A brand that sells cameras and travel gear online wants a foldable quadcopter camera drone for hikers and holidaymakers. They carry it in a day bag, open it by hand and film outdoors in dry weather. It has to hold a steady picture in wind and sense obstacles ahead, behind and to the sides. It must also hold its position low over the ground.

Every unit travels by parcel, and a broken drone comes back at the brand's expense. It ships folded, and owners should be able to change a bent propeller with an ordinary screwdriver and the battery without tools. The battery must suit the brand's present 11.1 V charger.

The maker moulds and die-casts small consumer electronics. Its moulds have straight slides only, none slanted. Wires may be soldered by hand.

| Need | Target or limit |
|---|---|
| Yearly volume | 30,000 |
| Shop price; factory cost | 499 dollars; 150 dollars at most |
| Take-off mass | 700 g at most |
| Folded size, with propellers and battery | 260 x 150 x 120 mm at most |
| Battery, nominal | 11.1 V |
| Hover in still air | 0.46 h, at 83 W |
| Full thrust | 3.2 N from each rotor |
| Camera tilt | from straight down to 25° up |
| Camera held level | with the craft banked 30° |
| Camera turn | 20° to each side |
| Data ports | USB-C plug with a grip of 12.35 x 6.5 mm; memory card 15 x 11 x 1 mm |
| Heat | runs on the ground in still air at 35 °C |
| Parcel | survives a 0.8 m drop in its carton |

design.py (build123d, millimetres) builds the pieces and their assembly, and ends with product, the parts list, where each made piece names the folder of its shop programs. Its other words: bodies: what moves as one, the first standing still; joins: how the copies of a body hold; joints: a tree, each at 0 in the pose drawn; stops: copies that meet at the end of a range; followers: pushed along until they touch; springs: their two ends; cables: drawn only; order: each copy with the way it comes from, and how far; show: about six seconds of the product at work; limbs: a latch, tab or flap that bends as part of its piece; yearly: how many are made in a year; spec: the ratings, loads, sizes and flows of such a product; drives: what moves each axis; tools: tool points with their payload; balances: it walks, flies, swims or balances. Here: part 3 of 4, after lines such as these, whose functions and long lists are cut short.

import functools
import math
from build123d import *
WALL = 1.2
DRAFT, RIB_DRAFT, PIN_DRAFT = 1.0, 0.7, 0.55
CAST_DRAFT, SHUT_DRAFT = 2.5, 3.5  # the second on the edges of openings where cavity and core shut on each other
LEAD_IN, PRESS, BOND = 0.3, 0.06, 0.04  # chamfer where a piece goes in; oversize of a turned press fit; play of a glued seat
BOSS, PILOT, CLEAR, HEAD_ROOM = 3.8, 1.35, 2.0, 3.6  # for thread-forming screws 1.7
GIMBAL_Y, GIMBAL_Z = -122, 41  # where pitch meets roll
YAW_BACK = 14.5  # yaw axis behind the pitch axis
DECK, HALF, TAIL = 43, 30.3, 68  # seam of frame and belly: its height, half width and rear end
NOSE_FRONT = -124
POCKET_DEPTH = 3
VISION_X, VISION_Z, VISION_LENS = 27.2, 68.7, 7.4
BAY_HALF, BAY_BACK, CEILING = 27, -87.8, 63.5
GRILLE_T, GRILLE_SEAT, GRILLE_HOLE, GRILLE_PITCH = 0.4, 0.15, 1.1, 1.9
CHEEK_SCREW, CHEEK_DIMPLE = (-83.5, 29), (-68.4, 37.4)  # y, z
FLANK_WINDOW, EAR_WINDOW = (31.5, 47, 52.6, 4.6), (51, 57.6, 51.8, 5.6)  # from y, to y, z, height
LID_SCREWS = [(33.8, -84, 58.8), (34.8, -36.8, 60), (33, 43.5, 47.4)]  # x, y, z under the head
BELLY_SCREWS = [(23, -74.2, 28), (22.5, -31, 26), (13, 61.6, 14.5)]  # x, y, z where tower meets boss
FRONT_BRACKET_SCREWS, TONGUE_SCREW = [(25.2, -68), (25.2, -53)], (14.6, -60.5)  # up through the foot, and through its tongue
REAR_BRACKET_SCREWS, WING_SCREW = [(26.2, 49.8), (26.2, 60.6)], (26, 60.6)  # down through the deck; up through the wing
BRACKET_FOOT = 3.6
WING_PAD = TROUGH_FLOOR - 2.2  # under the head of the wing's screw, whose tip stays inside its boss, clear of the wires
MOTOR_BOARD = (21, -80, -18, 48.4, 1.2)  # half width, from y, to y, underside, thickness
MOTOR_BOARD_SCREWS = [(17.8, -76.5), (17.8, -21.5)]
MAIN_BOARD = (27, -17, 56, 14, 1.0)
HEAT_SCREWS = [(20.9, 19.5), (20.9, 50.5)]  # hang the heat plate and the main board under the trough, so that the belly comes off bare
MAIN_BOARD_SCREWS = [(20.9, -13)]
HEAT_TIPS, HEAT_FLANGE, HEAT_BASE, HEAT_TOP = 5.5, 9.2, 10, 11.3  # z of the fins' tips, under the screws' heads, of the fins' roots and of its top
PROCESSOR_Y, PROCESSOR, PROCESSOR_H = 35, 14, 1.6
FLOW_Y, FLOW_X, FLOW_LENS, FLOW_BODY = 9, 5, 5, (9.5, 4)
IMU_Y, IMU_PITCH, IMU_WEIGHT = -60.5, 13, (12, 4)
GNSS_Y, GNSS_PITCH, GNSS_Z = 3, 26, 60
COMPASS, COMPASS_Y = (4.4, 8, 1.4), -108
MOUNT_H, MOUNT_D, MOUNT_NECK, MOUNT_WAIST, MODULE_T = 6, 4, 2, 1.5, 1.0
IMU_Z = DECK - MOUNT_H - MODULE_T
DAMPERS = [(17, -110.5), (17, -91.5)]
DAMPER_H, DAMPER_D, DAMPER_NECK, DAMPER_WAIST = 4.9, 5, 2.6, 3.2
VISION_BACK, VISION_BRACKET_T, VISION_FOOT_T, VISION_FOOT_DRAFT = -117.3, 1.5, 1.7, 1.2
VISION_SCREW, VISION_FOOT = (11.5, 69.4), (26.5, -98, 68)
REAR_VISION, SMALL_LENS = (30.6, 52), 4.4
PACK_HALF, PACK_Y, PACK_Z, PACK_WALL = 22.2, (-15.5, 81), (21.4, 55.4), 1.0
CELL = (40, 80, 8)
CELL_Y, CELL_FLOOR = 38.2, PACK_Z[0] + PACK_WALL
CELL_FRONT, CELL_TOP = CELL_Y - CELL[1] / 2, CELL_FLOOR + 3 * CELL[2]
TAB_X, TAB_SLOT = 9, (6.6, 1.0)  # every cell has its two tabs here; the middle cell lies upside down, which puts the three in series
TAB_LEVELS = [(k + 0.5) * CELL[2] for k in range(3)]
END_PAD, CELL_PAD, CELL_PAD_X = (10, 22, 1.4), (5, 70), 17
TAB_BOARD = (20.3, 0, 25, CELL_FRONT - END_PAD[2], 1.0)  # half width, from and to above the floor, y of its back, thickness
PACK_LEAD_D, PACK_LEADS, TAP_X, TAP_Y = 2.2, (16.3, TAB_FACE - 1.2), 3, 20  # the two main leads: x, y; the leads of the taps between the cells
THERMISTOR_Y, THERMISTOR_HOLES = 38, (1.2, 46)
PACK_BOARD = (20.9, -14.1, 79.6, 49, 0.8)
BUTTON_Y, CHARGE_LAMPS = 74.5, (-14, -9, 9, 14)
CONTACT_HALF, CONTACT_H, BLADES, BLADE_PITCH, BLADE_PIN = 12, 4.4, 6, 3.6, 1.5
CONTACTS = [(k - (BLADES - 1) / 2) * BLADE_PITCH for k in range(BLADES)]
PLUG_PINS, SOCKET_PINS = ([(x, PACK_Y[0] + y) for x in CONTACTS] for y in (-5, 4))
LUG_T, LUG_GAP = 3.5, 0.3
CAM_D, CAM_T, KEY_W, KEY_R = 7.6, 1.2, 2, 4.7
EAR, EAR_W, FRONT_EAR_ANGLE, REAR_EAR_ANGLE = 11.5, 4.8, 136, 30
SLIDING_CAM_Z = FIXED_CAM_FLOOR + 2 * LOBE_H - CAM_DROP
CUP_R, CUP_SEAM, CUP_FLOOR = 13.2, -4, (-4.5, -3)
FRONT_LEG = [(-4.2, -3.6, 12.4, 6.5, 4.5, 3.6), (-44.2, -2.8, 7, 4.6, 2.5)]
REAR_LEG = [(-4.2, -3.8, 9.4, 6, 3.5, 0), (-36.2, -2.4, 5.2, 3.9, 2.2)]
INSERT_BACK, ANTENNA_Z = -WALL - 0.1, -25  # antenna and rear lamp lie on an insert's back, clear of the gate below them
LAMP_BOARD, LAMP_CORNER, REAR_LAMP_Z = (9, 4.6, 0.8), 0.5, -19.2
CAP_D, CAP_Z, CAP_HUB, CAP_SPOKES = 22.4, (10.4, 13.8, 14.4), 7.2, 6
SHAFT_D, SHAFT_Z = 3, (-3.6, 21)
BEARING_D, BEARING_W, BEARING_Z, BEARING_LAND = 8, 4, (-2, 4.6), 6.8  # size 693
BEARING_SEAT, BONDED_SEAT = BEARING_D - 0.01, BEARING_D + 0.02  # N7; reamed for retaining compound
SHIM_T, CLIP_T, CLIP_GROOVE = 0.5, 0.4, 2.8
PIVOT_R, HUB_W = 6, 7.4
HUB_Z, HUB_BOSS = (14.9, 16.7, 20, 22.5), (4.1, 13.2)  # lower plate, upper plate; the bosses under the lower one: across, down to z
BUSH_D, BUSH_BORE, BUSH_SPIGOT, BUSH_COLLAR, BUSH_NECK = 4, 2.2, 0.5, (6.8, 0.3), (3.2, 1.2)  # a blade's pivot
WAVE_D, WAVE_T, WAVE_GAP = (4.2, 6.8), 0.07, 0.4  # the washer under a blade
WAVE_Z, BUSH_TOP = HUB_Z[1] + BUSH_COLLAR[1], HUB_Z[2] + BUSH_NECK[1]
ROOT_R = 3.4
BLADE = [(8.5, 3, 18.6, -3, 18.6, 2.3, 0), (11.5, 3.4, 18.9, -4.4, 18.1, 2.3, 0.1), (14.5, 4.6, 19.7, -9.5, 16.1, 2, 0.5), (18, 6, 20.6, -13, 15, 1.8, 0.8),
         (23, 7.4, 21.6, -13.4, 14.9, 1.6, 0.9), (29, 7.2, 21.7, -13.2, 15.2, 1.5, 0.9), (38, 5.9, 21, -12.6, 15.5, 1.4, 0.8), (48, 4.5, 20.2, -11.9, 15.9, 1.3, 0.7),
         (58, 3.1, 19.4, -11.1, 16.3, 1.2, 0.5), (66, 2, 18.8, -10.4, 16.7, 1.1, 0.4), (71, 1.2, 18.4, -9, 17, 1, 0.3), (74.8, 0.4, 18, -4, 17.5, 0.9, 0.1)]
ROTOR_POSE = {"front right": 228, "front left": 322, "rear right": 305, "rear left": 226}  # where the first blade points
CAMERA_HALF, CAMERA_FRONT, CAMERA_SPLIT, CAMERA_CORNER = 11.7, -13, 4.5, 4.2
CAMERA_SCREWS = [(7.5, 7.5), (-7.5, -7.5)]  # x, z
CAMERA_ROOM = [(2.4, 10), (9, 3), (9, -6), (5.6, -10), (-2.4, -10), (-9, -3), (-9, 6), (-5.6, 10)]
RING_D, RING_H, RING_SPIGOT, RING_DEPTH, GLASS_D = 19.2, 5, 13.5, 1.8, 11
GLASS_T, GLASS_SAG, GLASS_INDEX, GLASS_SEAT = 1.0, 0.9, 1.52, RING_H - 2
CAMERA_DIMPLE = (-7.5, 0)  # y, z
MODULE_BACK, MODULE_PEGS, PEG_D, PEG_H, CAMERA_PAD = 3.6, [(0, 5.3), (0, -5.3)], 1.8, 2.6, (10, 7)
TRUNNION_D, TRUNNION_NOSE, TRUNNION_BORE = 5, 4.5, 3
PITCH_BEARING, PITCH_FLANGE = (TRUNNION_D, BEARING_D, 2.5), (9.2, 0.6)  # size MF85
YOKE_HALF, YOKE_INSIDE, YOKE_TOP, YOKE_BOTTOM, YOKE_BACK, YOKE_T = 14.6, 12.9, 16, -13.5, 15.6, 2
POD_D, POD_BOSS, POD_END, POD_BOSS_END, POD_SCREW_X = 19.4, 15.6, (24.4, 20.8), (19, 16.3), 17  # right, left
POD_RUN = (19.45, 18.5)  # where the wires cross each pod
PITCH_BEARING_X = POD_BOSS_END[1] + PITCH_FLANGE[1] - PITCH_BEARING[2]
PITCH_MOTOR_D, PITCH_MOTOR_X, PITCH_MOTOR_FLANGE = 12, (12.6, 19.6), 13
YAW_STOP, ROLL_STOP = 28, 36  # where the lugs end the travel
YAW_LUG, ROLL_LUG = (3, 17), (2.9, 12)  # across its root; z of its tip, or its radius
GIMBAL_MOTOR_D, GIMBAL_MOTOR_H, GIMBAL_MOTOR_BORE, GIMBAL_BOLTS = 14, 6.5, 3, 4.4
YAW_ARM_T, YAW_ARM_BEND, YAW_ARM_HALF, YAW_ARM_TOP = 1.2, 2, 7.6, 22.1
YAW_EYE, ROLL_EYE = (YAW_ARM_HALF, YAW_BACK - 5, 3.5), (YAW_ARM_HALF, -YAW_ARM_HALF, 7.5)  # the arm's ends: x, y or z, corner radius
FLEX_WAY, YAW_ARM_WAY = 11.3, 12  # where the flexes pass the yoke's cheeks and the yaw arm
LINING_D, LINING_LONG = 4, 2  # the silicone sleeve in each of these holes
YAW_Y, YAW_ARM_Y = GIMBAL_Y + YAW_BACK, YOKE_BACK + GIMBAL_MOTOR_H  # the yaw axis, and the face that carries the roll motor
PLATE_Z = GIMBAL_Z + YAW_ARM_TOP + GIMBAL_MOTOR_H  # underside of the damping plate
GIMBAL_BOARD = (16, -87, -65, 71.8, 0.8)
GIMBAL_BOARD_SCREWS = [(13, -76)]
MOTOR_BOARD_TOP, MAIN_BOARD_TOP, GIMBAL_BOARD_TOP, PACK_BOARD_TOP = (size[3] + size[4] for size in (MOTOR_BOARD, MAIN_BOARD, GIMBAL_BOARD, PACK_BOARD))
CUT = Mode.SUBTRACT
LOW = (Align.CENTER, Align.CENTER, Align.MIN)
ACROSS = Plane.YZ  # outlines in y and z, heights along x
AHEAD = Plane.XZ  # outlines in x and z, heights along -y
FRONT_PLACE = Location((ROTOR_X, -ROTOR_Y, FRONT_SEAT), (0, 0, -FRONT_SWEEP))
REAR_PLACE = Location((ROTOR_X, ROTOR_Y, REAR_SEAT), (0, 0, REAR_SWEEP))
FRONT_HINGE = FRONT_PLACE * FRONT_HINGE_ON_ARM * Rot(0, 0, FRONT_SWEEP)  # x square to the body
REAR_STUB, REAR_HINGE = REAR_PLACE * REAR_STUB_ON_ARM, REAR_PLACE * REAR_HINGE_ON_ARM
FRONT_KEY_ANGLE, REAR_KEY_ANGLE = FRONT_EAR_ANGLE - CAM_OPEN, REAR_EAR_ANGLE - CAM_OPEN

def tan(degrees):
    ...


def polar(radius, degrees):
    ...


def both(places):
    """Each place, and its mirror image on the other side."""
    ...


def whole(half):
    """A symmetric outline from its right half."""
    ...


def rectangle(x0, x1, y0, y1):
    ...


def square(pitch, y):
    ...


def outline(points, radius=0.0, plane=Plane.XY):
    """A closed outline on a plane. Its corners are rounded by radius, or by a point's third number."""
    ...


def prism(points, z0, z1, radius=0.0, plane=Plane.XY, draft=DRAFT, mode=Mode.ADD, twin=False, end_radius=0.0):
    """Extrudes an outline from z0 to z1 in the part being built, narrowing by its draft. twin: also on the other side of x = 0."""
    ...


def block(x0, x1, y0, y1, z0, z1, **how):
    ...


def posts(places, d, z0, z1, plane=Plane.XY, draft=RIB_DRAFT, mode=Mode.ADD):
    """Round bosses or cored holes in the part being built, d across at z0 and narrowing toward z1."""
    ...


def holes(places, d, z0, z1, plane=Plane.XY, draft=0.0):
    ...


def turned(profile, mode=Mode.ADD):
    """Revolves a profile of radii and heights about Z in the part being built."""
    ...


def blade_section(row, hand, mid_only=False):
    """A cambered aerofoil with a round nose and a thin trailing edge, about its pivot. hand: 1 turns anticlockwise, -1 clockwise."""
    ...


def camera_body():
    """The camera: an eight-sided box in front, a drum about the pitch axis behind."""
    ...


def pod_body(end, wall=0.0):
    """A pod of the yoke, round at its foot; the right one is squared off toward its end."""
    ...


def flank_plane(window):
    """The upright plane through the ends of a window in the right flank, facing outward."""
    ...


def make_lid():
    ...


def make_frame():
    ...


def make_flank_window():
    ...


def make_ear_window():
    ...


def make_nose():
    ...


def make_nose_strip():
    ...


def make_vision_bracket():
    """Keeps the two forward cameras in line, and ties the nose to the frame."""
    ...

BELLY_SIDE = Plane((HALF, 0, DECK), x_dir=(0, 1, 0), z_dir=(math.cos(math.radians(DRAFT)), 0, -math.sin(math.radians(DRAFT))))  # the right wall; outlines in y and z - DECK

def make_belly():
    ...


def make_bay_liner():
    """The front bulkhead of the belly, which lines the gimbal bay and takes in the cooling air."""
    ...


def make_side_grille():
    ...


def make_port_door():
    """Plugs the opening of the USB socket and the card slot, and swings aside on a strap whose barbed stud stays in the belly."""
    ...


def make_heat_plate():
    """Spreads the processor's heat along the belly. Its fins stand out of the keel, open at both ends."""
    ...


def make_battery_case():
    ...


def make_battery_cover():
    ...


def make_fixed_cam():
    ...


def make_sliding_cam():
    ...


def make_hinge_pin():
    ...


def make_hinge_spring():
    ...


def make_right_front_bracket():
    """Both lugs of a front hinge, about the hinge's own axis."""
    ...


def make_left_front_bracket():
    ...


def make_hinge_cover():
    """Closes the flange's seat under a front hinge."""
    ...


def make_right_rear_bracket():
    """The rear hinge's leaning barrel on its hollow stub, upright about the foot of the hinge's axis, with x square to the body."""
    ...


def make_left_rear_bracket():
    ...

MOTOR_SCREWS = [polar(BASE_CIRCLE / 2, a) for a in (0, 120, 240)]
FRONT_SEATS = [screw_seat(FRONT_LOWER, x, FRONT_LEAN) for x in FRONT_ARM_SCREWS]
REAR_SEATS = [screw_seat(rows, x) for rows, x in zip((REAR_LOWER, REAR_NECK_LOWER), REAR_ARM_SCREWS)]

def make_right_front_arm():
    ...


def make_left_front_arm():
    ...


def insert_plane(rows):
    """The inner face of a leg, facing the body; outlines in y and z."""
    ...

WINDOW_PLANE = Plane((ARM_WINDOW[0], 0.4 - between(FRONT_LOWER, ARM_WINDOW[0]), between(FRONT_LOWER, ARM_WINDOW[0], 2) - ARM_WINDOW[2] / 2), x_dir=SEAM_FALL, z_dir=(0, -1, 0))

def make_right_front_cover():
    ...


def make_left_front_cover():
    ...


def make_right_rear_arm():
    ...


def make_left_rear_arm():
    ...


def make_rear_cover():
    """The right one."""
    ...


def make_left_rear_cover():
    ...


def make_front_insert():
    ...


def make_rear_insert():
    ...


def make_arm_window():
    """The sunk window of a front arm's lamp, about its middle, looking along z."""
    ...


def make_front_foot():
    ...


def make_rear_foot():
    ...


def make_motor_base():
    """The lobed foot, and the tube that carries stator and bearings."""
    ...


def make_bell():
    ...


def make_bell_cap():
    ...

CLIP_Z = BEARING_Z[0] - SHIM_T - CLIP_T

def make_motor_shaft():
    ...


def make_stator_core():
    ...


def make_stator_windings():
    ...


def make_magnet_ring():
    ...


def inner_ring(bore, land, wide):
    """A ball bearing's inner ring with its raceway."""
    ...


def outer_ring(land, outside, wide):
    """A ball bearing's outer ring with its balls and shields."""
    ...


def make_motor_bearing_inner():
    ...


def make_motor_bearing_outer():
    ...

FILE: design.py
def make_shim():
    with BuildPart() as shim:
        Cylinder(3, SHIM_T, align=LOW)
        Cylinder(SHAFT_D / 2 + 0.025, SHIM_T, align=LOW, mode=CUT)
    return shim.part


def make_shaft_circlip():
    """DIN 471, 3 x 0.4."""
    inner = CLIP_GROOVE / 2
    with BuildPart() as clip:
        with BuildSketch():
            with Locations((0, 0.16)):
                Circle(inner + 0.64)
            with Locations(*both([(1.25, -0.6 * inner)])):
                Rectangle(1.7, inner + 1.9, align=(Align.CENTER, Align.MAX))
            Circle(inner + 1.9, mode=Mode.INTERSECT)
            Circle(inner, mode=CUT)
            Rectangle(0.8, 6, align=(Align.CENTER, Align.MAX), mode=CUT)
            with Locations(*both([(1.25, -1.93)])):
                Circle(0.5, mode=CUT)
        extrude(amount=CLIP_T)
    return clip.part


PIVOTS = both([(PIVOT_R, 0)])


def make_hub():
    """The lower plate, pressed on the shaft."""
    with BuildPart() as hub:
        with BuildSketch(Plane.XY.offset(HUB_Z[1])):
            SlotCenterToCenter(2 * PIVOT_R, HUB_W)
        extrude(amount=HUB_Z[0] - HUB_Z[1], taper=CAST_DRAFT)
        with BuildSketch(Plane.XY.offset(HUB_Z[0])):  # lengthens the seat
            SlotCenterToCenter(2 * PIVOT_R, 5.4)
        extrude(amount=CAP_Z[2] - HUB_Z[0], taper=CAST_DRAFT)
        posts(PIVOTS, HUB_BOSS[0], CAP_Z[2], HUB_BOSS[1], draft=CAST_DRAFT)  # give each screw 3 mm of thread
        holes(PIVOTS, BUSH_D + 0.12, HUB_Z[1], HUB_Z[1] - BUSH_SPIGOT - 0.05, draft=2 * CAST_DRAFT)  # take the bushes' spigots
        holes([(0, 0)], SHAFT_D, CAP_Z[2], HUB_Z[1])
        holes(PIVOTS, 2, HUB_BOSS[1], HUB_Z[1])
    return hub.part


def make_hub_plate():
    """The upper plate. Pressed on both bushes, it keeps two blades of one hand and their washers together as one propeller; a printed ring tells the hands apart."""
    with BuildPart() as plate:
        with BuildSketch(Plane.XY.offset(HUB_Z[2])):
            SlotCenterToCenter(2 * PIVOT_R, HUB_W)
        extrude(amount=HUB_Z[3] - HUB_Z[2], taper=DRAFT)
        fillet(plate.edges().group_by(Axis.Z)[-1], 0.4)
        holes([(0, 0)], SHAFT_D + 0.15, HUB_Z[2], SHAFT_Z[1] + 0.3)
        holes(PIVOTS, BUSH_NECK[0] - 0.03, HUB_Z[2], BUSH_TOP)  # grips the bush's knurl
        holes(PIVOTS, 4.3, BUSH_TOP, HUB_Z[3], draft=-DRAFT)
    return plate.part


BUSH_OUTSIDE = [(BUSH_D / 2 - 0.15, -BUSH_SPIGOT), (BUSH_D / 2, 0.15 - BUSH_SPIGOT), (BUSH_D / 2, 0), (BUSH_COLLAR[0] / 2, 0), (BUSH_COLLAR[0] / 2, BUSH_COLLAR[1]), (BUSH_D / 2, BUSH_COLLAR[1]),
                (BUSH_D / 2, HUB_Z[2] - HUB_Z[1]), (BUSH_NECK[0] / 2, HUB_Z[2] - HUB_Z[1]), (BUSH_NECK[0] / 2, BUSH_TOP - HUB_Z[1] - 0.15), (BUSH_NECK[0] / 2 - 0.1, BUSH_TOP - HUB_Z[1])]


def make_pivot_bush():
    """A blade turns on it. Its screw clamps it on the hub, metal on metal, and its spigot takes the blade's pull."""
    with BuildPart() as bush:
        turned([(BUSH_BORE / 2, -BUSH_SPIGOT), *BUSH_OUTSIDE, (BUSH_BORE / 2, BUSH_TOP - HUB_Z[1])])
    return bush.part


def make_wave_washer():
    """Three waves, as fitted: squeezed from 0.55, they press the blade up with 2.6 N, so that it stays folded but swings out at idle."""
    rise = lambda a: (WAVE_GAP - WAVE_T) * (1 + math.cos(math.radians(3 * a))) / 2
    with BuildPart() as washer:
        for start in (0, 180):
            rims = [Edge.make_spline([Vector(*polar(d / 2, a), rise(a)) for a in range(start, start + 181, 10)]) for d in WAVE_D]
            add(Solid.extrude(Face.make_surface_from_curves(*rims), (0, 0, WAVE_T)))
    return washer.part


def blade(hand):
    """A blade about its pivot, pointing along x."""
    low, top = WAVE_Z + WAVE_GAP, HUB_Z[2]
    with BuildPart() as part:
        prism([(-ROOT_R, -ROOT_R, ROOT_R - 0.02), (4.6, -ROOT_R), (4.6, ROOT_R), (-ROOT_R, ROOT_R, ROOT_R - 0.02)], low, top, draft=0)
        loft([Face(blade_section(row, hand)) for row in BLADE])
        holes([(0, 0)], BUSH_D + 0.2, low, top)
    return part.part


def make_clockwise_blade():
    return blade(-1)


def make_anticlockwise_blade():
    return blade(1)


# ---------------------------------------------------------------- gimbal, about the meeting of pitch and roll


@functools.cache
def camera_shell_casting():
    with BuildPart() as shell:
        add(camera_body())
        split(bisect_by=AHEAD.offset(-CAMERA_SPLIT), keep=Keep.TOP)
        prism(CAMERA_ROOM, -CAMERA_SPLIT, -CAMERA_FRONT - 1.8, 1.5, AHEAD, CAST_DRAFT, CUT, end_radius=0.6)
    return shell.part


def make_camera_shell():
    with BuildPart() as shell:
        add(camera_shell_casting())
        holes([(0, 0)], RING_SPIGOT, -CAMERA_FRONT, -CAMERA_FRONT - 3, AHEAD)
        holes([(0, 0)], RING_SPIGOT + 2 * LEAD_IN, -CAMERA_FRONT, -CAMERA_FRONT - 2 * LEAD_IN, AHEAD, 45)
        holes([(0, 0)], TRUNNION_D, 0, CAMERA_HALF + 1, ACROSS)
        holes([(0, 0)], TRUNNION_NOSE, 0, -CAMERA_HALF - 1, ACROSS)
        holes(CAMERA_SCREWS, 1.6, -CAMERA_SPLIT, -CAMERA_SPLIT + 5, AHEAD)
        holes([CAMERA_DIMPLE], 1.2, CAMERA_HALF, CAMERA_HALF - 0.8, ACROSS)
    return shell.part


@functools.cache
def camera_back_casting():
    with BuildPart() as back:
        add(camera_body())
        split(bisect_by=AHEAD.offset(-CAMERA_SPLIT), keep=Keep.BOTTOM)
        for x in (-7.6, -3.8, 0, 3.8, 7.6):
            prism([(x - 0.8, CAMERA_SPLIT + 1.7, 0.6), (x + 0.8, CAMERA_SPLIT + 1.7, 0.6), (x + 1.2, CAMERA_HALF + 1), (x - 1.2, CAMERA_HALF + 1)], -CAMERA_HALF, CAMERA_HALF, draft=0, mode=CUT)
        for x, z in CAMERA_SCREWS:
            way = math.copysign(1, x)
            block(x - 3.6 * way, x + 8 * way, z - 2 * way, z + 8 * way, -CAMERA_SPLIT - 1.6, -CAMERA_HALF - 1, radius=1.6, plane=AHEAD, draft=-4, mode=CUT)
        posts(MODULE_PEGS, PEG_D, -CAMERA_SPLIT, PEG_H - CAMERA_SPLIT, AHEAD, CAST_DRAFT)
    return back.part


def make_camera_back():
    """Finned; a pad brings it the image sensor's heat, and two pegs keep the sensor level."""
    with BuildPart() as back:
        add(camera_back_casting())
        holes(CAMERA_SCREWS, 1.8, -CAMERA_SPLIT, -CAMERA_HALF, AHEAD)
    return back.part


RING_OUTSIDE = [((RING_SPIGOT - BOND) / 2 - LEAD_IN, -RING_DEPTH), ((RING_SPIGOT - BOND) / 2, LEAD_IN - RING_DEPTH), ((RING_SPIGOT - BOND) / 2, 0), (RING_D / 2, 0), (RING_D / 2, RING_H - 0.5), (RING_D / 2 - 0.5, RING_H)]
RING_DISH = [(RING_D / 2 - 1.3, RING_H), (RING_D / 2 - 1.5, RING_H - 0.4), (RING_D / 2 - 2.1, RING_H - 0.4), (RING_D / 2 - 2.3, RING_H - 0.8), (GLASS_D / 2 + 0.3, RING_H - 1.3), (GLASS_D / 2 - 0.4, RING_H - 1.3)]
RING_BORE = [(GLASS_D / 2 - 0.4, GLASS_SEAT), (GLASS_D / 2 + 0.03, GLASS_SEAT), (GLASS_D / 2 + 0.03, LEAD_IN - RING_DEPTH), (GLASS_D / 2 + 0.03 + LEAD_IN, -RING_DEPTH)]


def make_lens_ring():
    """About the lens axis, from the camera's face forward."""
    with BuildPart() as ring:
        turned([*RING_OUTSIDE, *RING_DISH, *RING_BORE])
    return ring.part


def lens_cap(d, edge, sag):
    """A plano-convex glass on z = 0."""
    with BuildPart() as glass:
        with BuildSketch(Plane.XZ):
            with BuildLine():
                Polyline((0, edge + sag), (0, 0), (d / 2, 0), (d / 2, edge))
                TangentArc((0, edge + sag), (d / 2, edge), tangent=(1, 0))
            make_face()
        revolve(axis=Axis.Z)
    return glass.part


GLASS_Z = GLASS_SEAT - GLASS_T - 0.12  # its dome meets the ring's lip


def make_lens_glass():
    """A domed window of no power: the hollow back undoes the front."""
    front = ((GLASS_D / 2) ** 2 + GLASS_SAG**2) / (2 * GLASS_SAG)
    middle = GLASS_T + 0.1
    back = front - middle * (GLASS_INDEX - 1) / GLASS_INDEX
    with BuildPart() as glass:
        add(lens_cap(GLASS_D, GLASS_T, GLASS_SAG))
        with Locations(Location((0, 0, GLASS_T + GLASS_SAG - middle - back), (90, 0, 0))):
            Sphere(back, mode=CUT)
    return glass.part


def make_camera_module():
    """Lens barrel, holder and sensor board with two locating holes, along z from the board's back; the barrel ends on the glass's rim."""
    with BuildPart() as module:
        prism(whole([(2.6, 7), (7, 2.6), (7, -2.6), (2.6, -7)]), 0, 4.5, draft=0)
        posts([(0, 0)], GLASS_D, 4.5, MODULE_BACK - CAMERA_FRONT + GLASS_Z, draft=0)
        holes(MODULE_PEGS, PEG_D, 0, PEG_H)
    return module.part


ROLL_SCREWS = both([(GIMBAL_BOLTS, 0)])


@functools.cache
def yoke_casting():
    corner, disc = 6.5, POD_D / 2 - 0.1
    with BuildPart() as yoke:
        prism(whole([(YOKE_HALF, YOKE_TOP, corner), (YOKE_HALF, YOKE_BOTTOM - 1, 0)]), 0, -YOKE_BACK, plane=AHEAD, draft=1.4)
        posts([(0, 0)], 2 * disc, -YOKE_HALF, YOKE_HALF, ACROSS, 0)
        prism([(0, 0), polar(disc - 0.2, 215), (-3.4, YOKE_BOTTOM, 2.5), (0, YOKE_BOTTOM)], -YOKE_HALF, YOKE_HALF, plane=ACROSS, draft=0)
        prism([(0, YOKE_BOTTOM), (YOKE_BACK + 0.1, YOKE_BOTTOM + 6), (YOKE_BACK + 0.1, YOKE_BOTTOM - 2), (0, YOKE_BOTTOM - 2)], -20, 20, plane=ACROSS, draft=0, mode=CUT)
        prism(whole([(11, YOKE_TOP + 0.9, 0.6), (11, YOKE_TOP - 1.6, 0)]), -1.5, -8.5, plane=AHEAD, draft=2.5)  # the raised strip on top
        prism(whole([(YOKE_INSIDE, YOKE_TOP - 2, corner - 2), (YOKE_INSIDE, YOKE_BOTTOM - 3, 0)]), disc + 0.1, YOKE_T - YOKE_BACK, plane=AHEAD, draft=1.8, mode=CUT)
        block(-9, 9, 7.2, 12.4, -YOKE_BACK + YOKE_T + 0.1, -YOKE_BACK, radius=2, plane=AHEAD, draft=6, mode=CUT)
        for side, end in zip((1, -1), POD_BOSS_END):
            posts([(0, 0)], POD_BOSS, side * (YOKE_HALF - 0.5), side * end, ACROSS, CAST_DRAFT)
        d, r = ROLL_LUG  # two lugs meet the yaw arm's edges
        reach = YAW_ARM_HALF + d / 2 - GIMBAL_MOTOR_H * tan(CAST_DRAFT)
        posts(both([polar(r, math.degrees(math.acos(reach / r)) - ROLL_STOP)]), d, -YOKE_BACK, -YAW_ARM_Y - YAW_ARM_T, AHEAD, CAST_DRAFT)
    return yoke.part


def make_yoke():
    with BuildPart() as yoke:
        add(yoke_casting())
        for side, end, bore in zip((1, -1), POD_BOSS_END, (PITCH_MOTOR_D, BONDED_SEAT)):
            holes([(0, 0)], bore, side * 10, side * end, ACROSS)
            holes([(0, 0)], bore + 2 * LEAD_IN, side * end, side * (end - 2 * LEAD_IN), ACROSS, 45)
            holes([(FLEX_WAY, 0)], LINING_D, side * 10, side * (YOKE_HALF + 1), ACROSS)
        holes([(POD_SCREW_X, 0)], 1.6, 0, POD_D, AHEAD)
        holes(ROLL_SCREWS, 1.8, -YOKE_BACK, -10, AHEAD)
        holes([(0, 0)], LINING_D, -YOKE_BACK, -10, AHEAD)
    return yoke.part


def pod_cap(side):
    """About the pitch axis, which is z; x is rearward on the right and forward on the left."""
    end, boss, run = POD_END[side < 0], POD_BOSS_END[side < 0], POD_RUN[side < 0]
    with BuildPart() as cap:
        add(pod_body(end))
        holes([(0, 0)], POD_BOSS + 0.05, YOKE_HALF, boss + 0.1, draft=CAST_DRAFT)
        if side > 0:
            prism(rectangle(-6.3, 6.3, -6.6, 6.6), boss, end - 2, 4.5, draft=22, mode=CUT)
            holes([(0, 0)], PITCH_MOTOR_FLANGE + 1.4, boss, PITCH_MOTOR_X[1] + 0.2, draft=DRAFT)
            with BuildSketch(Plane.XY.offset(end)):
                SlotOverall(13.4, 8.6, rotation=90)
            extrude(amount=-0.9, taper=30, mode=CUT)
            holes([(0, POD_SCREW_X)], 2.2, -POD_D, -3, ACROSS)
        else:
            holes([(0, 0)], POD_BOSS - 2, boss, end - WALL, draft=3)
        block(side * 5, side * (POD_D / 2 + 1), -1.5, 1.5, YOKE_HALF, YOKE_HALF + 1, draft=0, mode=CUT)  # the wires leave here
        block(side * 5, side * (POD_BOSS / 2 + 0.75), -1.5, 1.5, YOKE_HALF, run + 0.45, draft=CAST_DRAFT, mode=CUT)
    return cap.part


def make_motor_pod():
    return pod_cap(1)


def make_bearing_pod():
    return pod_cap(-1)


TRUNNION_ENDS = (9, PITCH_BEARING_X + PITCH_BEARING[2] + 0.8)
TRUNNION_OUTSIDE = [(TRUNNION_NOSE / 2 - 0.2, TRUNNION_ENDS[0]), ((TRUNNION_NOSE - BOND) / 2, TRUNNION_ENDS[0] + LEAD_IN), ((TRUNNION_NOSE - BOND) / 2, CAMERA_HALF), (TRUNNION_D / 2, CAMERA_HALF),
                    (TRUNNION_D / 2, PITCH_BEARING_X + PITCH_BEARING[2]), (TRUNNION_D / 2 + 0.5, PITCH_BEARING_X + PITCH_BEARING[2]), (TRUNNION_D / 2 + 0.5, TRUNNION_ENDS[1])]


def make_trunnion():
    """Along the pitch axis, outward."""
    bore, (inner, outer) = TRUNNION_BORE / 2, TRUNNION_ENDS
    with BuildPart() as pin:
        turned([(bore, inner), *TRUNNION_OUTSIDE, (bore + LEAD_IN, outer), (bore, outer - LEAD_IN)])
    return pin.part


def make_pitch_bearing_inner():
    return inner_ring(PITCH_BEARING[0], 6, PITCH_BEARING[2])


def make_pitch_bearing_outer():
    """Its flange seats on the yoke."""
    (_, outside, wide), (d, thick) = PITCH_BEARING, PITCH_FLANGE
    with BuildPart() as ring:
        add(outer_ring(6, outside, wide))
        turned([(outside / 2 - 0.4, wide - thick), (d / 2, wide - thick), (d / 2, wide), (outside / 2 - 0.4, wide)])
    return ring.part


def make_pitch_motor_case():
    with BuildPart() as case:
        posts([(0, 0)], PITCH_MOTOR_D - 0.02, *PITCH_MOTOR_X, draft=0)
        posts([(0, 0)], PITCH_MOTOR_FLANGE, POD_BOSS_END[0], PITCH_MOTOR_X[1], draft=0)  # seats on the yoke
        holes([(0, 0)], PITCH_MOTOR_D - 2, PITCH_MOTOR_X[0], PITCH_MOTOR_X[0] + 3.5)
        holes([(0, 0)], GIMBAL_MOTOR_BORE, *PITCH_MOTOR_X)
    return case.part


def make_pitch_motor_rotor():
    with BuildPart() as rotor:
        posts([(0, 0)], PITCH_MOTOR_D - 2.2, PITCH_MOTOR_X[0], PITCH_MOTOR_X[0] + 3.4, draft=0)
        posts([(0, 0)], TRUNNION_D + 2, CAMERA_HALF, PITCH_MOTOR_X[0], draft=0)  # the camera seats on this shoulder
        posts([(0, 0)], TRUNNION_D - 0.03, 9, CAMERA_HALF, draft=0)
        holes([(0, 0)], GIMBAL_MOTOR_BORE, 9, PITCH_MOTOR_X[1])
    return rotor.part


def make_gimbal_motor_case():
    """The rotor's face lies on z = 0, the case's at the motor's height."""
    with BuildPart() as case:
        posts([(0, 0)], GIMBAL_MOTOR_D, 2.6, GIMBAL_MOTOR_H, draft=0)
        holes([(0, 0)], GIMBAL_MOTOR_BORE + 1.4, 2.6, GIMBAL_MOTOR_H - 1)
        holes([(0, 0)], GIMBAL_MOTOR_BORE, 0, GIMBAL_MOTOR_H)
        holes(ROLL_SCREWS, 1.6, GIMBAL_MOTOR_H - 2.6, GIMBAL_MOTOR_H)
    return case.part


def make_gimbal_motor_rotor():
    with BuildPart() as rotor:
        posts([(0, 0)], GIMBAL_MOTOR_D, 0, 2.5, draft=0)
        posts([(0, 0)], GIMBAL_MOTOR_BORE + 1.3, 0, GIMBAL_MOTOR_H - 1.1, draft=0)
        holes([(0, 0)], GIMBAL_MOTOR_BORE, 0, GIMBAL_MOTOR_H)
        holes(ROLL_SCREWS, 1.6, 0, 2.3)
    return rotor.part


def make_yaw_arm():
    """Bent from sheet: one eye under the yaw motor, one behind the roll motor."""
    t, r, under = YAW_ARM_T, YAW_ARM_BEND, YAW_ARM_TOP - YAW_ARM_T
    with BuildPart() as arm:
        prism([(YAW_BACK, under), (YAW_ARM_Y, under, r), (YAW_ARM_Y, 0), (YAW_ARM_Y + t, 0), (YAW_ARM_Y + t, YAW_ARM_TOP, r + t), (YAW_BACK, YAW_ARM_TOP)], -YAW_ARM_HALF, YAW_ARM_HALF, plane=ACROSS, draft=0)
        prism(whole([YAW_EYE, (YAW_ARM_HALF, YAW_BACK, 0)]), under, YAW_ARM_TOP, draft=0)
        prism(whole([(YAW_ARM_HALF, 0, 0), ROLL_EYE]), -YAW_ARM_Y, -YAW_ARM_Y - t, plane=AHEAD, draft=0)
        holes([(x, YAW_BACK) for x, _ in ROLL_SCREWS], 1.8, under, YAW_ARM_TOP)
        holes([(0, YAW_BACK)], LINING_D, under, YAW_ARM_TOP)
        holes(ROLL_SCREWS, 1.8, -YAW_ARM_Y, -YAW_ARM_Y - t, AHEAD)
        holes([(0, 0), (0, YAW_ARM_WAY)], LINING_D, -YAW_ARM_Y, -YAW_ARM_Y - t, AHEAD)
    return arm.part


def make_damping_plate():
    """Four ears for the dampers, the yaw motor's seat, the lug that the yaw arm's back meets at both ends of its travel, and a tail for the gimbal board."""
    (x, front), (_, rear) = DAMPERS
    top = PLATE_Z + WALL
    with BuildPart() as plate:
        with BuildSketch(Plane.XY.offset(PLATE_Z)):
            for y in (front, rear):
                with Locations((0, y)):
                    SlotCenterToCenter(2 * x, 6.2)
            add(Face(outline(rectangle(-9, 9, front, rear))))
            add(Face(outline(whole([(9, rear), (16, GIMBAL_BOARD_SCREWS[0][1] - 5), (16, GIMBAL_BOARD_SCREWS[0][1] + 3, 2)]))))
            with Locations((0, (rear + GIMBAL_BOARD_SCREWS[0][1]) / 2 + 1.5)):
                RectangleRounded(14, 9, 2, mode=CUT)
        extrude(amount=WALL)
        posts(both(GIMBAL_BOARD_SCREWS), BOSS + 0.2, top, GIMBAL_BOARD[3])
        posts(both(GIMBAL_BOARD_SCREWS), BOSS + 0.2, PLATE_Z, PLATE_Z - 2)
        reach = YAW_ARM_Y + YAW_ARM_T - YAW_BACK + YAW_LUG[0] / 2 - (PLATE_Z - GIMBAL_Z - YAW_LUG[1] - 2) * tan(DRAFT)
        posts([(0, YAW_Y + reach / math.cos(math.radians(YAW_STOP)))], YAW_LUG[0], PLATE_Z, GIMBAL_Z + YAW_LUG[1], draft=DRAFT)
        holes(both(GIMBAL_BOARD_SCREWS), PILOT, PLATE_Z - 2, GIMBAL_BOARD[3])
        holes(both(DAMPERS), DAMPER_NECK, PLATE_Z, top)
        holes([(x, YAW_Y) for x, _ in ROLL_SCREWS], 1.8, PLATE_Z, top)
        holes([(0, YAW_Y)], GIMBAL_MOTOR_BORE, PLATE_Z, top)
    return plate.part


def make_damper():
    """Stands on z = 0, with a neck and a head at each end. In 30 Shore A its waist tunes the gimbal to 60 Hz, under the rotors' 145."""
    neck, foot_r, waist, h = DAMPER_NECK / 2, DAMPER_D / 2, DAMPER_WAIST / 2, DAMPER_H
    lower = [(0, -WALL - 1), (neck, -WALL - 1), (neck + 0.6, -WALL - 0.3), (neck + 0.6, -WALL), (neck, -WALL), (neck, 0), (foot_r, 0), (foot_r, 0.6), (waist, 0.9, 0.4)]
    with BuildPart() as damper:
        turned([*lower, *((p[0], h - p[1], *p[2:]) for p in lower[::-1])])
    return damper.part


def make_sensor_mount():
    """Hangs the inertial module under the deck; stands on z = 0. In 30 Shore A four such waists tune the weighted module to 70 Hz, under the rotors' 145."""
    neck, foot_r, waist = MOUNT_NECK / 2, MOUNT_D / 2, MOUNT_WAIST / 2
    end = lambda grip: [(0, -grip - 1), (neck, -grip - 1), (neck + 0.6, -grip - 0.3), (neck + 0.6, -grip), (neck, -grip), (neck, 0), (foot_r, 0), (foot_r, 0.6), (waist, 0.9, 0.4)]
    with BuildPart() as mount:
        turned([*end(MODULE_T), *((p[0], MOUNT_H - p[1], *p[2:]) for p in end(WALL)[::-1])])
    return mount.part


def make_sensor_weight():
    """One on each face of the inertial module."""
    with BuildPart() as weight:
        Cylinder(IMU_WEIGHT[0] / 2, IMU_WEIGHT[1], align=LOW)
    return weight.part


# ---------------------------------------------------------------- boards and bought units


def bare_board(size, screws=(), pins=()):
    half, y0, y1, _, thick = size
    with BuildPart() as board:
        block(-half, half, y0, y1, 0, thick, radius=1.5, draft=0)
        if screws:
            holes(both(screws), CLEAR, 0, thick)
        if pins:
            holes(pins, BLADE_PIN, 0, thick)
    return board.part


def make_motor_board():
    return bare_board(MOTOR_BOARD, MOTOR_BOARD_SCREWS, PLUG_PINS)


def make_main_board():
    return bare_board(MAIN_BOARD, [*HEAT_SCREWS, *MAIN_BOARD_SCREWS])


def make_gimbal_board():
    return bare_board(GIMBAL_BOARD, GIMBAL_BOARD_SCREWS)


def make_battery_board():
    with BuildPart() as board:
        add(bare_board(PACK_BOARD, pins=SOCKET_PINS))
        holes(both([PACK_LEADS]), PACK_LEAD_D, 0, PACK_BOARD[4])
    return board.part


def make_tab_board():
    """The cells' tabs come through its slots, and are soldered before the stack goes into the case."""
    with BuildPart() as board:
        add(bare_board(TAB_BOARD))
        with BuildSketch():
            with Locations(*both([(TAB_X, y) for y in TAB_LEVELS])):
                SlotOverall(*TAB_SLOT)
        extrude(amount=TAB_BOARD[4], mode=CUT)
    return board.part


def make_lamp_board():
    long, wide, thick = LAMP_BOARD
    with BuildPart() as board:
        block(-long / 2, long / 2, -wide / 2, wide / 2, 0, thick, radius=LAMP_CORNER, draft=0)
    return board.part


def slab(long, wide, high, radius=0.0, z=0.0):
    with BuildPart() as part:
        block(-long / 2, long / 2, -wide / 2, wide / 2, z, z + high, radius=radius, draft=0)
    return part.part


def tube(outside, bore, long):
    with BuildPart() as part:
        Cylinder(outside / 2, long, align=LOW)
        Cylinder(bore / 2, long, align=LOW, mode=CUT)
    return part.part


def make_flex_lining():
    return tube(LINING_D, GIMBAL_MOTOR_BORE, LINING_LONG)


def make_processor():
    return slab(PROCESSOR, PROCESSOR, PROCESSOR_H)


def make_thermal_pad():
    """As fitted, squeezed from 1.5."""
    return slab(PROCESSOR, PROCESSOR, MAIN_BOARD[3] - PROCESSOR_H - HEAT_TOP)


def make_camera_pad():
    """As fitted, squeezed from 1.2."""
    return slab(*CAMERA_PAD, CAMERA_SPLIT - MODULE_BACK)


def make_compass():
    return slab(*COMPASS)


def make_flow_sensor():
    """Optical flow camera and range finder, looking along z."""
    with BuildPart() as sensor:
        Box(2 * FLOW_BODY[0], 2 * FLOW_BODY[1], 4, align=LOW)
        posts(both([(FLOW_X, 0)]), FLOW_LENS, 4, 6.8, draft=0)
        holes(both([(FLOW_X, 0)]), FLOW_LENS - 2, 6.4, 6.8)
    return sensor.part


def sensor_module(pitch, can, hole):
    with BuildPart() as module:
        block(-pitch / 2 - 3, pitch / 2 + 3, -pitch / 2 - 3, pitch / 2 + 3, 0, MODULE_T, radius=2.5, draft=0)
        block(-can / 2, can / 2, -can / 2, can / 2, 0, -2, radius=0.8, draft=0)
        holes(square(pitch, 0), hole, 0, MODULE_T)
    return module.part


def make_satellite_receiver():
    return sensor_module(GNSS_PITCH, 16, CLEAR)


def make_patch_antenna():
    return slab(18, 18, 4, 2, MODULE_T)


def make_inertial_module():
    return sensor_module(IMU_PITCH, 10, MOUNT_NECK)

VISION_DEPTH = VISION_BACK - NOSE_FRONT - POCKET_DEPTH - WALL  # of a forward camera's body


def make_vision_camera():
    """Looks along z from its back."""
    tip = VISION_BACK - NOSE_FRONT - 1.2
    with BuildPart() as camera:
        posts([(0, 0)], VISION_LENS + 0.6, 0, VISION_DEPTH, draft=0)
        turned([(0, 0), (VISION_LENS / 2, 0), (VISION_LENS / 2, tip - 0.3), (VISION_LENS / 2 - 0.3, tip), (3, tip), (2.1, tip - 0.9), (2.1, tip - 1.4), (0, tip - 1.4)])
    return camera.part


def make_vision_lens():
    return lens_cap(4.2, 0.5, 0.6)


def make_small_camera():
    """Looks along z from its back."""
    with BuildPart() as camera:
        block(-2.6, 2.6, -2.6, 2.6, 0, 2.6, draft=0)
        posts([(0, 0)], SMALL_LENS, 2.6, 4, draft=0)
        holes([(0, 0)], SMALL_LENS - 1.8, 3.7, 4)
    return camera.part


def make_antenna():
    return slab(4.4, 22, 0.5)


def make_cell():
    return slab(*CELL, radius=1.5)


def make_cell_pad():
    """As fitted, squeezed from 3.5, along one edge of the stack; between the two the cells are free to swell."""
    return slab(*CELL_PAD, PACK_BOARD[3] - CELL_TOP)


def make_end_pad():
    """As fitted, squeezed from 2: two behind the cells, and one between their plus and minus tabs."""
    return slab(*END_PAD)


def make_cell_thermistor():
    return slab(3.6, 6, 0.5)


def make_battery_plug():
    """Blade contacts on the motor board's rear edge; y = 0 is the face that meets the pack."""
    with BuildPart() as plug:
        block(-CONTACT_HALF, CONTACT_HALF, -7, 0, 0, CONTACT_H, draft=0)
        for x in CONTACTS:
            block(x - 0.3, x + 0.3, 0, 4.5, 0.9, CONTACT_H - 0.9, draft=0)
    return plug.part


def make_battery_socket():
    with BuildPart() as socket:
        block(-CONTACT_HALF, CONTACT_HALF, 0, 8, 0, CONTACT_H, draft=0)
        for x in CONTACTS:
            block(x - 0.35, x + 0.35, 0, 5, 0.7, CONTACT_H - 0.7, draft=0, mode=CUT)
    return socket.part


def make_power_button():
    with BuildPart() as button:
        block(-2.25, 2.25, -2.25, 2.25, 0, 3.2, draft=0)
        posts([(0, 0)], 3.4, 3.2, 6, draft=0)
    return button.part


def pan_screw(d, length, head, high, point):
    """A pan head with a cross recess; the shank points to -z."""
    with BuildPart() as screw:
        turned([(0, -length), (d / 2 - point[0], -length), (d / 2, point[1] - length), (d / 2, 0), (head / 2, 0), (head / 2, high / 2), (head / 3, high), (0, high)])
        for w, h in ((head / 2, head / 8), (head / 8, head / 2)):
            block(-w / 2, w / 2, -h / 2, h / 2, high, high / 2, draft=0, mode=CUT)
    return screw.part


def make_short_screw():
    return pan_screw(1.7, 5, 3.2, 1.4, (0.7, 1.36))


def make_shell_screw():
    return pan_screw(1.7, 6, 3.2, 1.4, (0.7, 1.36))


def make_tongue_screw():
    return pan_screw(1.7, 7, 3.2, 1.4, (0.7, 1.36))


def make_long_screw():
    return pan_screw(1.7, 10, 3.2, 1.4, (0.7, 1.36))


def make_bracket_screw():
    return pan_screw(2.2, 8, 4.2, 1.8, (0.9, 1.76))


def make_motor_screw():
    return pan_screw(2, 4, 4, 1.6, (0.25, 0.25))


def make_gimbal_screw():
    return pan_screw(1.6, 3, 3.2, 1.3, (0.2, 0.2))


def make_long_gimbal_screw():
    return pan_screw(1.6, 4, 3.2, 1.3, (0.2, 0.2))


def make_blade_screw():
    return pan_screw(2, 8, 4, 1.6, (0.25, 0.25))


def make_pod_screw():
    with BuildPart() as screw:
        turned([(0, -3), (0.6, -3), (0.8, -2.81), (0.8, 0), (0, 0)])
        with BuildSketch():
            RegularPolygon(0.35, 6, major_radius=False)
        extrude(amount=-1.1, mode=CUT)
    return screw.part


# ---------------------------------------------------------------- places


def other_side(place):
    """The mirror image of a place, for a piece that is symmetric about its own XZ plane or mirrored in it."""
    plane, flip = Plane(place), lambda v: Vector(-v.X, v.Y, v.Z)
    return Plane(flip(plane.origin), x_dir=flip(plane.x_dir), z_dir=flip(plane.z_dir)).location


def pair(*places):
    return [p for place in places for p in (place, other_side(place))]


def facing(at, way):
    """At a point, with z along a direction."""
    return Plane(at, x_dir=(1, 0, 0) if abs(way[0]) < 0.5 else (0, 1, 0), z_dir=way).location


UP, DOWN, FORWARD, BACKWARD = (0, 0, 1), (0, 0, -1), (0, -1, 0), (0, 1, 0)
OVER = Rot(180, 0, 0)
CORNERS = list(ROTOR_POSE)
ARMS = pair(FRONT_PLACE, REAR_PLACE)
LEGS = (FRONT_LEG, FRONT_LEG, REAR_LEG, REAR_LEG)
HINGES = pair(FRONT_HINGE, REAR_HINGE)
STUBS = pair(REAR_STUB)
FIXED_CAMS = pair(FRONT_HINGE * Rot(0, 0, FRONT_EAR_ANGLE), REAR_HINGE * Rot(0, 0, REAR_EAR_ANGLE))
SLIDING_CAMS = pair(FRONT_HINGE * Location((0, 0, SLIDING_CAM_Z), (0, 0, FRONT_KEY_ANGLE)), REAR_HINGE * Location((0, 0, SLIDING_CAM_Z), (0, 0, REAR_KEY_ANGLE)))
ROTORS = [Location(arm.position, (0, 0, angle)) for arm, angle in zip(ARMS, ROTOR_POSE.values())]
CLOCKWISE = (0, 3)  # which corners
BLADE_PLACES = [[rotor * Rot(0, 0, 180 * k) * Pos(PIVOT_R, 0, 0) for k in range(2)] for rotor in ROTORS]
INSERTS = [arm * insert_plane(rows).location for arm, rows in zip(ARMS, LEGS)]
ARM_WINDOWS = pair(FRONT_PLACE * WINDOW_PLANE.location)
LAMPS = [*(window * Pos(0, 0, -2 - LAMP_BOARD[2]) for window in ARM_WINDOWS), *(insert * Location((0, REAR_LAMP_Z, INSERT_BACK - LAMP_BOARD[2]), (0, 0, 90)) for insert in INSERTS[2:])]
FEET = [arm * Pos((rows[1][1] + rows[1][2]) / 2, 0, rows[1][0]) for arm, rows in zip(ARMS, LEGS)]
COVER_SCREWS = [[arm * seat.offset(-WALL).location for seat in seats] for arm, seats in zip(ARMS, (FRONT_SEATS, FRONT_SEATS, REAR_SEATS, REAR_SEATS))]
GIMBAL = Pos(0, GIMBAL_Y, GIMBAL_Z)
YAW_MOTOR = GIMBAL * Pos(0, YAW_BACK, YAW_ARM_TOP)
ROLL_MOTOR = GIMBAL * facing((0, YOKE_BACK, 0), BACKWARD)
RIGHT_POD, LEFT_POD = GIMBAL * ACROSS.location, GIMBAL * Plane(origin=(0, 0, 0), x_dir=(0, -1, 0), z_dir=(-1, 0, 0)).location
LENS = GIMBAL * facing((0, CAMERA_FRONT, 0), FORWARD)
VISIONS = [facing((x, VISION_BACK, VISION_Z), FORWARD) for x in (VISION_X, -VISION_X)]
SIDE_CAMERAS = pair(flank_plane(EAR_WINDOW).offset(-1.35 - 4).location)
REAR_CAMERAS = [facing((x, TAIL - WALL - 2.6, z), BACKWARD) for x, z in both([REAR_VISION])]
COMPASS_PLACE = Location((VISION_FOOT[0], VISION_FOOT[1] + 2.8, VISION_FOOT[2] + VISION_FOOT_T - 0.08), (-VISION_FOOT_DRAFT, 0, 0)) * Pos(0, COMPASS_Y - VISION_FOOT[1] - 2.8, 0)
CELLS = [Location((0, CELL_Y, CELL_FLOOR + z), (0, 180 * k, 0)) * Pos(0, 0, -CELL[2] / 2) for k, z in enumerate(TAB_LEVELS)]
END_PADS = [facing((x, CELL_Y + end * CELL[1] / 2, CELL_FLOOR + TAB_LEVELS[1]), (0, end, 0)) for x, end in ((0, -1), (10, 1), (-10, 1))]
LININGS = [GIMBAL * place for place in (facing((0, YOKE_BACK, 0), FORWARD), *pair(facing((YOKE_HALF - 0.3, FLEX_WAY, 0), (-1, 0, 0))), facing((0, YAW_BACK, YAW_ARM_TOP), DOWN),
                                        facing((0, YAW_ARM_Y, 0), BACKWARD), facing((0, YAW_ARM_Y - (LINING_LONG - YAW_ARM_T) / 2, YAW_ARM_WAY), BACKWARD))]  # three in the yoke, three in the yaw arm
GRILLES = [BELLY_SIDE.location * Pos(0, 0, -GRILLE_SEAT), other_side(BELLY_SIDE.location * Pos(0, 0, GRILLE_T - GRILLE_SEAT)) * OVER]


def pane_places(window):
    middle = flank_plane(window).origin
    return [Pos(middle), Location((-middle.X, middle.Y, middle.Z), (0, 180, 0))]


if __name__ == "__main__":
    short_screw, shell_screw, long_screw, gimbal_screw, long_gimbal_screw = make_short_screw(), make_shell_screw(), make_long_screw(), make_gimbal_screw(), make_long_gimbal_screw()
    made = functools.cache(lambda make: make())
    assembly = Compound(children=[
        Location() * make_frame(),  # Frame-1
        Location() * make_lid(),  # Lid-1
        Location() * make_nose(),  # Nose-1
        Location() * make_nose_strip(),  # Nose strip-1
        Location() * make_belly(),  # Belly-1
        Location() * make_bay_liner(),  # Bay liner-1
        *[place * made(make_side_grille) for place in GRILLES],  # Side grille
        *[place * made(make_flank_window) for place in pane_places(FLANK_WINDOW)],  # Flank window
        *[place * made(make_ear_window) for place in pane_places(EAR_WINDOW)],  # Ear window
        Location() * make_port_door(),  # Port door-1
        *[facing((x, y, z + WALL), DOWN) * shell_screw for x, y, z in both(LID_SCREWS)],  # Lid screw
        *[facing((x, y, z - WALL), DOWN) * shell_screw for x, y, z in both(BELLY_SCREWS)],  # Belly screw
        *[facing((side * (BAY_HALF + 1.4), *CHEEK_SCREW), (side, 0, 0)) * shell_screw for side in (1, -1)],  # Cheek screw

        Location() * make_vision_bracket(),  # Vision bracket-1
        *[place * made(make_vision_camera) for place in VISIONS],  # Vision camera
        *[place * Pos(0, 0, VISION_BACK - NOSE_FRONT - 2.6) * made(make_vision_lens) for place in VISIONS],  # Vision lens
        *[facing((x, VISION_BACK + VISION_BRACKET_T, z), BACKWARD) * short_screw for x, z in both([VISION_SCREW])],  # Nose screw
        *[Pos(x, y, z + VISION_FOOT_T) * shell_screw for x, y, z in both([VISION_FOOT])],  # Vision screw
        COMPASS_PLACE * make_compass(),  # Compass-1
        *[place * made(make_small_camera) for place in [*SIDE_CAMERAS, *REAR_CAMERAS]],  # Small camera

        Pos(0, 0, MOTOR_BOARD[3]) * make_motor_board(),  # Motor board-1
        Pos(0, PACK_Y[0] - 0.2, MOTOR_BOARD_TOP) * make_battery_plug(),  # Battery plug-1
        *[Pos(x, y, MOTOR_BOARD_TOP) * shell_screw for x, y in both(MOTOR_BOARD_SCREWS)],  # Motor board screw
        Location() * make_heat_plate(),  # Heat plate-1
        *[facing((x, y, HEAT_FLANGE), DOWN) * long_screw for x, y in both(HEAT_SCREWS)],  # Heat plate screw
        Pos(0, PROCESSOR_Y, HEAT_TOP) * make_thermal_pad(),  # Thermal pad-1
        Pos(0, PROCESSOR_Y, MAIN_BOARD[3] - PROCESSOR_H) * make_processor(),  # Processor-1
        facing((0, FLOW_Y, MAIN_BOARD[3]), DOWN) * make_flow_sensor(),  # Flow sensor-1
        Pos(0, 0, MAIN_BOARD[3]) * make_main_board(),  # Main board-1
        *[facing((x, y, MAIN_BOARD[3]), DOWN) * short_screw for x, y in both(MAIN_BOARD_SCREWS)],  # Main board screw
        Pos(0, GNSS_Y, GNSS_Z) * make_satellite_receiver(),  # Satellite receiver-1
        Pos(0, GNSS_Y, GNSS_Z) * make_patch_antenna(),  # Patch antenna-1
        Pos(0, IMU_Y, IMU_Z) * make_inertial_module(),  # Inertial module-1
        *[place * made(make_sensor_weight) for place in (Pos(0, IMU_Y, IMU_Z + MODULE_T), facing((0, IMU_Y, IMU_Z - 2), DOWN))],  # Sensor weight
        *[Pos(x, y, IMU_Z + MODULE_T) * made(make_sensor_mount) for x, y in square(IMU_PITCH, IMU_Y)],  # Sensor mount
        *[facing((x, y, GNSS_Z), DOWN) * shell_screw for x, y in square(GNSS_PITCH, GNSS_Y)],  # Mount screw

        Location() * make_battery_case(),  # Battery case-1
        Location() * make_battery_cover(),  # Battery cover-1
        *[place * made(make_cell) for place in CELLS],  # Cell
        *[Pos(x, CELL_Y, CELL_TOP) * made(make_cell_pad) for x in (CELL_PAD_X, -CELL_PAD_X)],  # Cell pad
        *[place * made(make_end_pad) for place in END_PADS],  # End pad
        Pos(0, THERMISTOR_Y, CELL_TOP) * make_cell_thermistor(),  # Cell thermistor-1
        facing((0, TAB_BOARD[3], CELL_FLOOR), FORWARD) * make_tab_board(),  # Tab board-1
        Pos(0, 0, PACK_BOARD[3]) * make_battery_board(),  # Battery board-1
        Pos(0, PACK_Y[0], PACK_BOARD_TOP) * make_battery_socket(),  # Battery socket-1
        Pos(0, BUTTON_Y, PACK_BOARD_TOP) * make_power_button(),  # Power button-1

        HINGES[0] * make_right_front_bracket(),  # Right front bracket-1
        HINGES[1] * make_left_front_bracket(),  # Left front bracket-1
        STUBS[0] * make_right_rear_bracket(),  # Right rear bracket-1
        STUBS[1] * make_left_rear_bracket(),  # Left rear bracket-1
        *[facing((x, y, DECK - BRACKET_FOOT), DOWN) * made(make_bracket_screw) for x, y in both(FRONT_BRACKET_SCREWS)],  # Front bracket screw
        *[facing((x, y, DECK - BRACKET_FOOT), DOWN) * made(make_tongue_screw) for x, y in both([TONGUE_SCREW])],  # Tongue screw
        *[Pos(x, y, DECK + WALL) * made(make_bracket_screw) for x, y in both(REAR_BRACKET_SCREWS)],  # Rear bracket screw
        *[facing((x, y, WING_PAD), DOWN) * made(make_bracket_screw) for x, y in both([WING_SCREW])],  # Wing screw
        *[place * made(make_fixed_cam) for place in FIXED_CAMS],  # Fixed cam
        *[place * made(make_sliding_cam) for place in SLIDING_CAMS],  # Sliding cam
        *[place * Pos(0, 0, CAM_T) * made(make_hinge_spring) for place in SLIDING_CAMS],  # Hinge spring
        *[place * made(make_hinge_pin) for place in HINGES],  # Hinge pin
        *[place * made(make_hinge_cover) for place in FIXED_CAMS[:2]],  # Hinge cover
        *[place * Pos(EAR, 0, -LUG_GAP - LUG_T - WALL) * OVER * shell_screw for place in FIXED_CAMS[:2]],  # Hinge cover screw
        *[place * Pos(EAR, 0, -LUG_GAP - LUG_T) * OVER * long_screw for place in FIXED_CAMS[2:]],  # Flange screw

        ARMS[0] * make_right_front_arm(),  # Right front arm-1
        ARMS[1] * make_left_front_arm(),  # Left front arm-1
        ARMS[2] * make_right_rear_arm(),  # Right rear arm-1
        ARMS[3] * make_left_rear_arm(),  # Left rear arm-1
        ARMS[0] * make_right_front_cover(),  # Right front cover-1
        ARMS[1] * make_left_front_cover(),  # Left front cover-1
        ARMS[2] * make_rear_cover(),  # Rear cover-1
        ARMS[3] * make_left_rear_cover(),  # Left rear cover-1
        *[place * OVER * short_screw for places in COVER_SCREWS for place in places],  # Cover screw
        *[place * made(make_front_insert) for place in INSERTS[:2]],  # Front insert
        *[place * made(make_rear_insert) for place in INSERTS[2:]],  # Rear insert
        *[place * Pos(0, ANTENNA_Z, INSERT_BACK - 0.5) * made(make_antenna) for place in INSERTS[:2]],  # Antenna
        *[place * made(make_arm_window) for place in ARM_WINDOWS],  # Arm window
        *[place * made(make_lamp_board) for place in LAMPS],  # Lamp board
        *[place * made(make_front_foot) for place in FEET[:2]],  # Front foot
        *[place * made(make_rear_foot) for place in FEET[2:]],  # Rear foot

        *[arm * made(make_motor_base) for arm in ARMS],  # Motor base
        *[arm * Pos(x, y, CUP_FLOOR[0]) * OVER * made(make_motor_screw) for arm in ARMS for x, y in MOTOR_SCREWS],  # Motor screw
        *[arm * made(make_stator_core) for arm in ARMS],  # Stator
        *[arm * made(make_stator_windings) for arm in ARMS],  # Windings
        *[arm * Pos(0, 0, z) * made(make_motor_bearing_outer) for arm in ARMS for z in BEARING_Z],  # Motor bearing
        *[arm * Pos(0, 0, z) * made(make_motor_bearing_inner) for arm in ARMS for z in BEARING_Z],  # Motor bearing inner ring
        *[rotor * made(make_bell) for rotor in ROTORS],  # Bell
        *[rotor * made(make_magnet_ring) for rotor in ROTORS],  # Magnet ring
        *[rotor * made(make_bell_cap) for rotor in ROTORS],  # Bell cap
        *[rotor * made(make_motor_shaft) for rotor in ROTORS],  # Motor shaft
        *[rotor * Pos(0, 0, CLIP_Z + CLIP_T) * made(make_shim) for rotor in ROTORS],  # Shim
        *[rotor * Pos(0, 0, CLIP_Z) * made(make_shaft_circlip) for rotor in ROTORS],  # Shaft circlip
        *[rotor * made(make_hub) for rotor in ROTORS],  # Hub
        *[rotor * made(make_hub_plate) for rotor in ROTORS],  # Hub plate
        *[place * Pos(0, 0, HUB_Z[1]) * made(make_pivot_bush) for places in BLADE_PLACES for place in places],  # Pivot bush
        *[rotor * Pos(x, y, BUSH_TOP) * made(make_blade_screw) for rotor in ROTORS for x, y in PIVOTS],  # Blade screw
        *[place * Pos(0, 0, WAVE_Z) * made(make_wave_washer) for places in BLADE_PLACES for place in places],  # Wave washer
        *[place * made(make_clockwise_blade) for k in CLOCKWISE for place in BLADE_PLACES[k]],  # Clockwise blade
        *[place * made(make_anticlockwise_blade) for k in range(4) if k not in CLOCKWISE for place in BLADE_PLACES[k]],  # Anticlockwise blade

        Location() * make_damping_plate(),  # Damping plate-1
        *[Pos(x, y, CEILING + WALL) * made(make_damper) for x, y in both(DAMPERS)],  # Damper
        Pos(0, 0, GIMBAL_BOARD[3]) * make_gimbal_board(),  # Gimbal board-1
        *[Pos(x, y, GIMBAL_BOARD_TOP) * short_screw for x, y in both(GIMBAL_BOARD_SCREWS)],  # Gimbal board screw
        *[place * made(make_gimbal_motor_case) for place in (YAW_MOTOR, ROLL_MOTOR)],  # Gimbal motor
        *[place * made(make_gimbal_motor_rotor) for place in (YAW_MOTOR, ROLL_MOTOR)],  # Gimbal motor rotor
        *[YAW_MOTOR * Pos(x, y, GIMBAL_MOTOR_H + WALL) * gimbal_screw for x, y in ROLL_SCREWS],  # Yaw motor screw
        *[YAW_MOTOR * Pos(x, y, -YAW_ARM_T) * OVER * gimbal_screw for x, y in ROLL_SCREWS],  # Yaw rotor screw
        *[ROLL_MOTOR * Pos(x, y, GIMBAL_MOTOR_H + YAW_ARM_T) * gimbal_screw for x, y in ROLL_SCREWS],  # Roll motor screw
        *[ROLL_MOTOR * Pos(x, y, -YOKE_T) * OVER * long_gimbal_screw for x, y in ROLL_SCREWS],  # Roll rotor screw
        GIMBAL * make_yaw_arm(),  # Yaw arm-1
        GIMBAL * make_yoke(),  # Yoke-1
        *[place * made(make_flex_lining) for place in LININGS],  # Flex lining
        RIGHT_POD * make_pitch_motor_case(),  # Pitch motor-1
        RIGHT_POD * make_pitch_motor_rotor(),  # Pitch motor rotor-1
        RIGHT_POD * make_motor_pod(),  # Motor pod-1
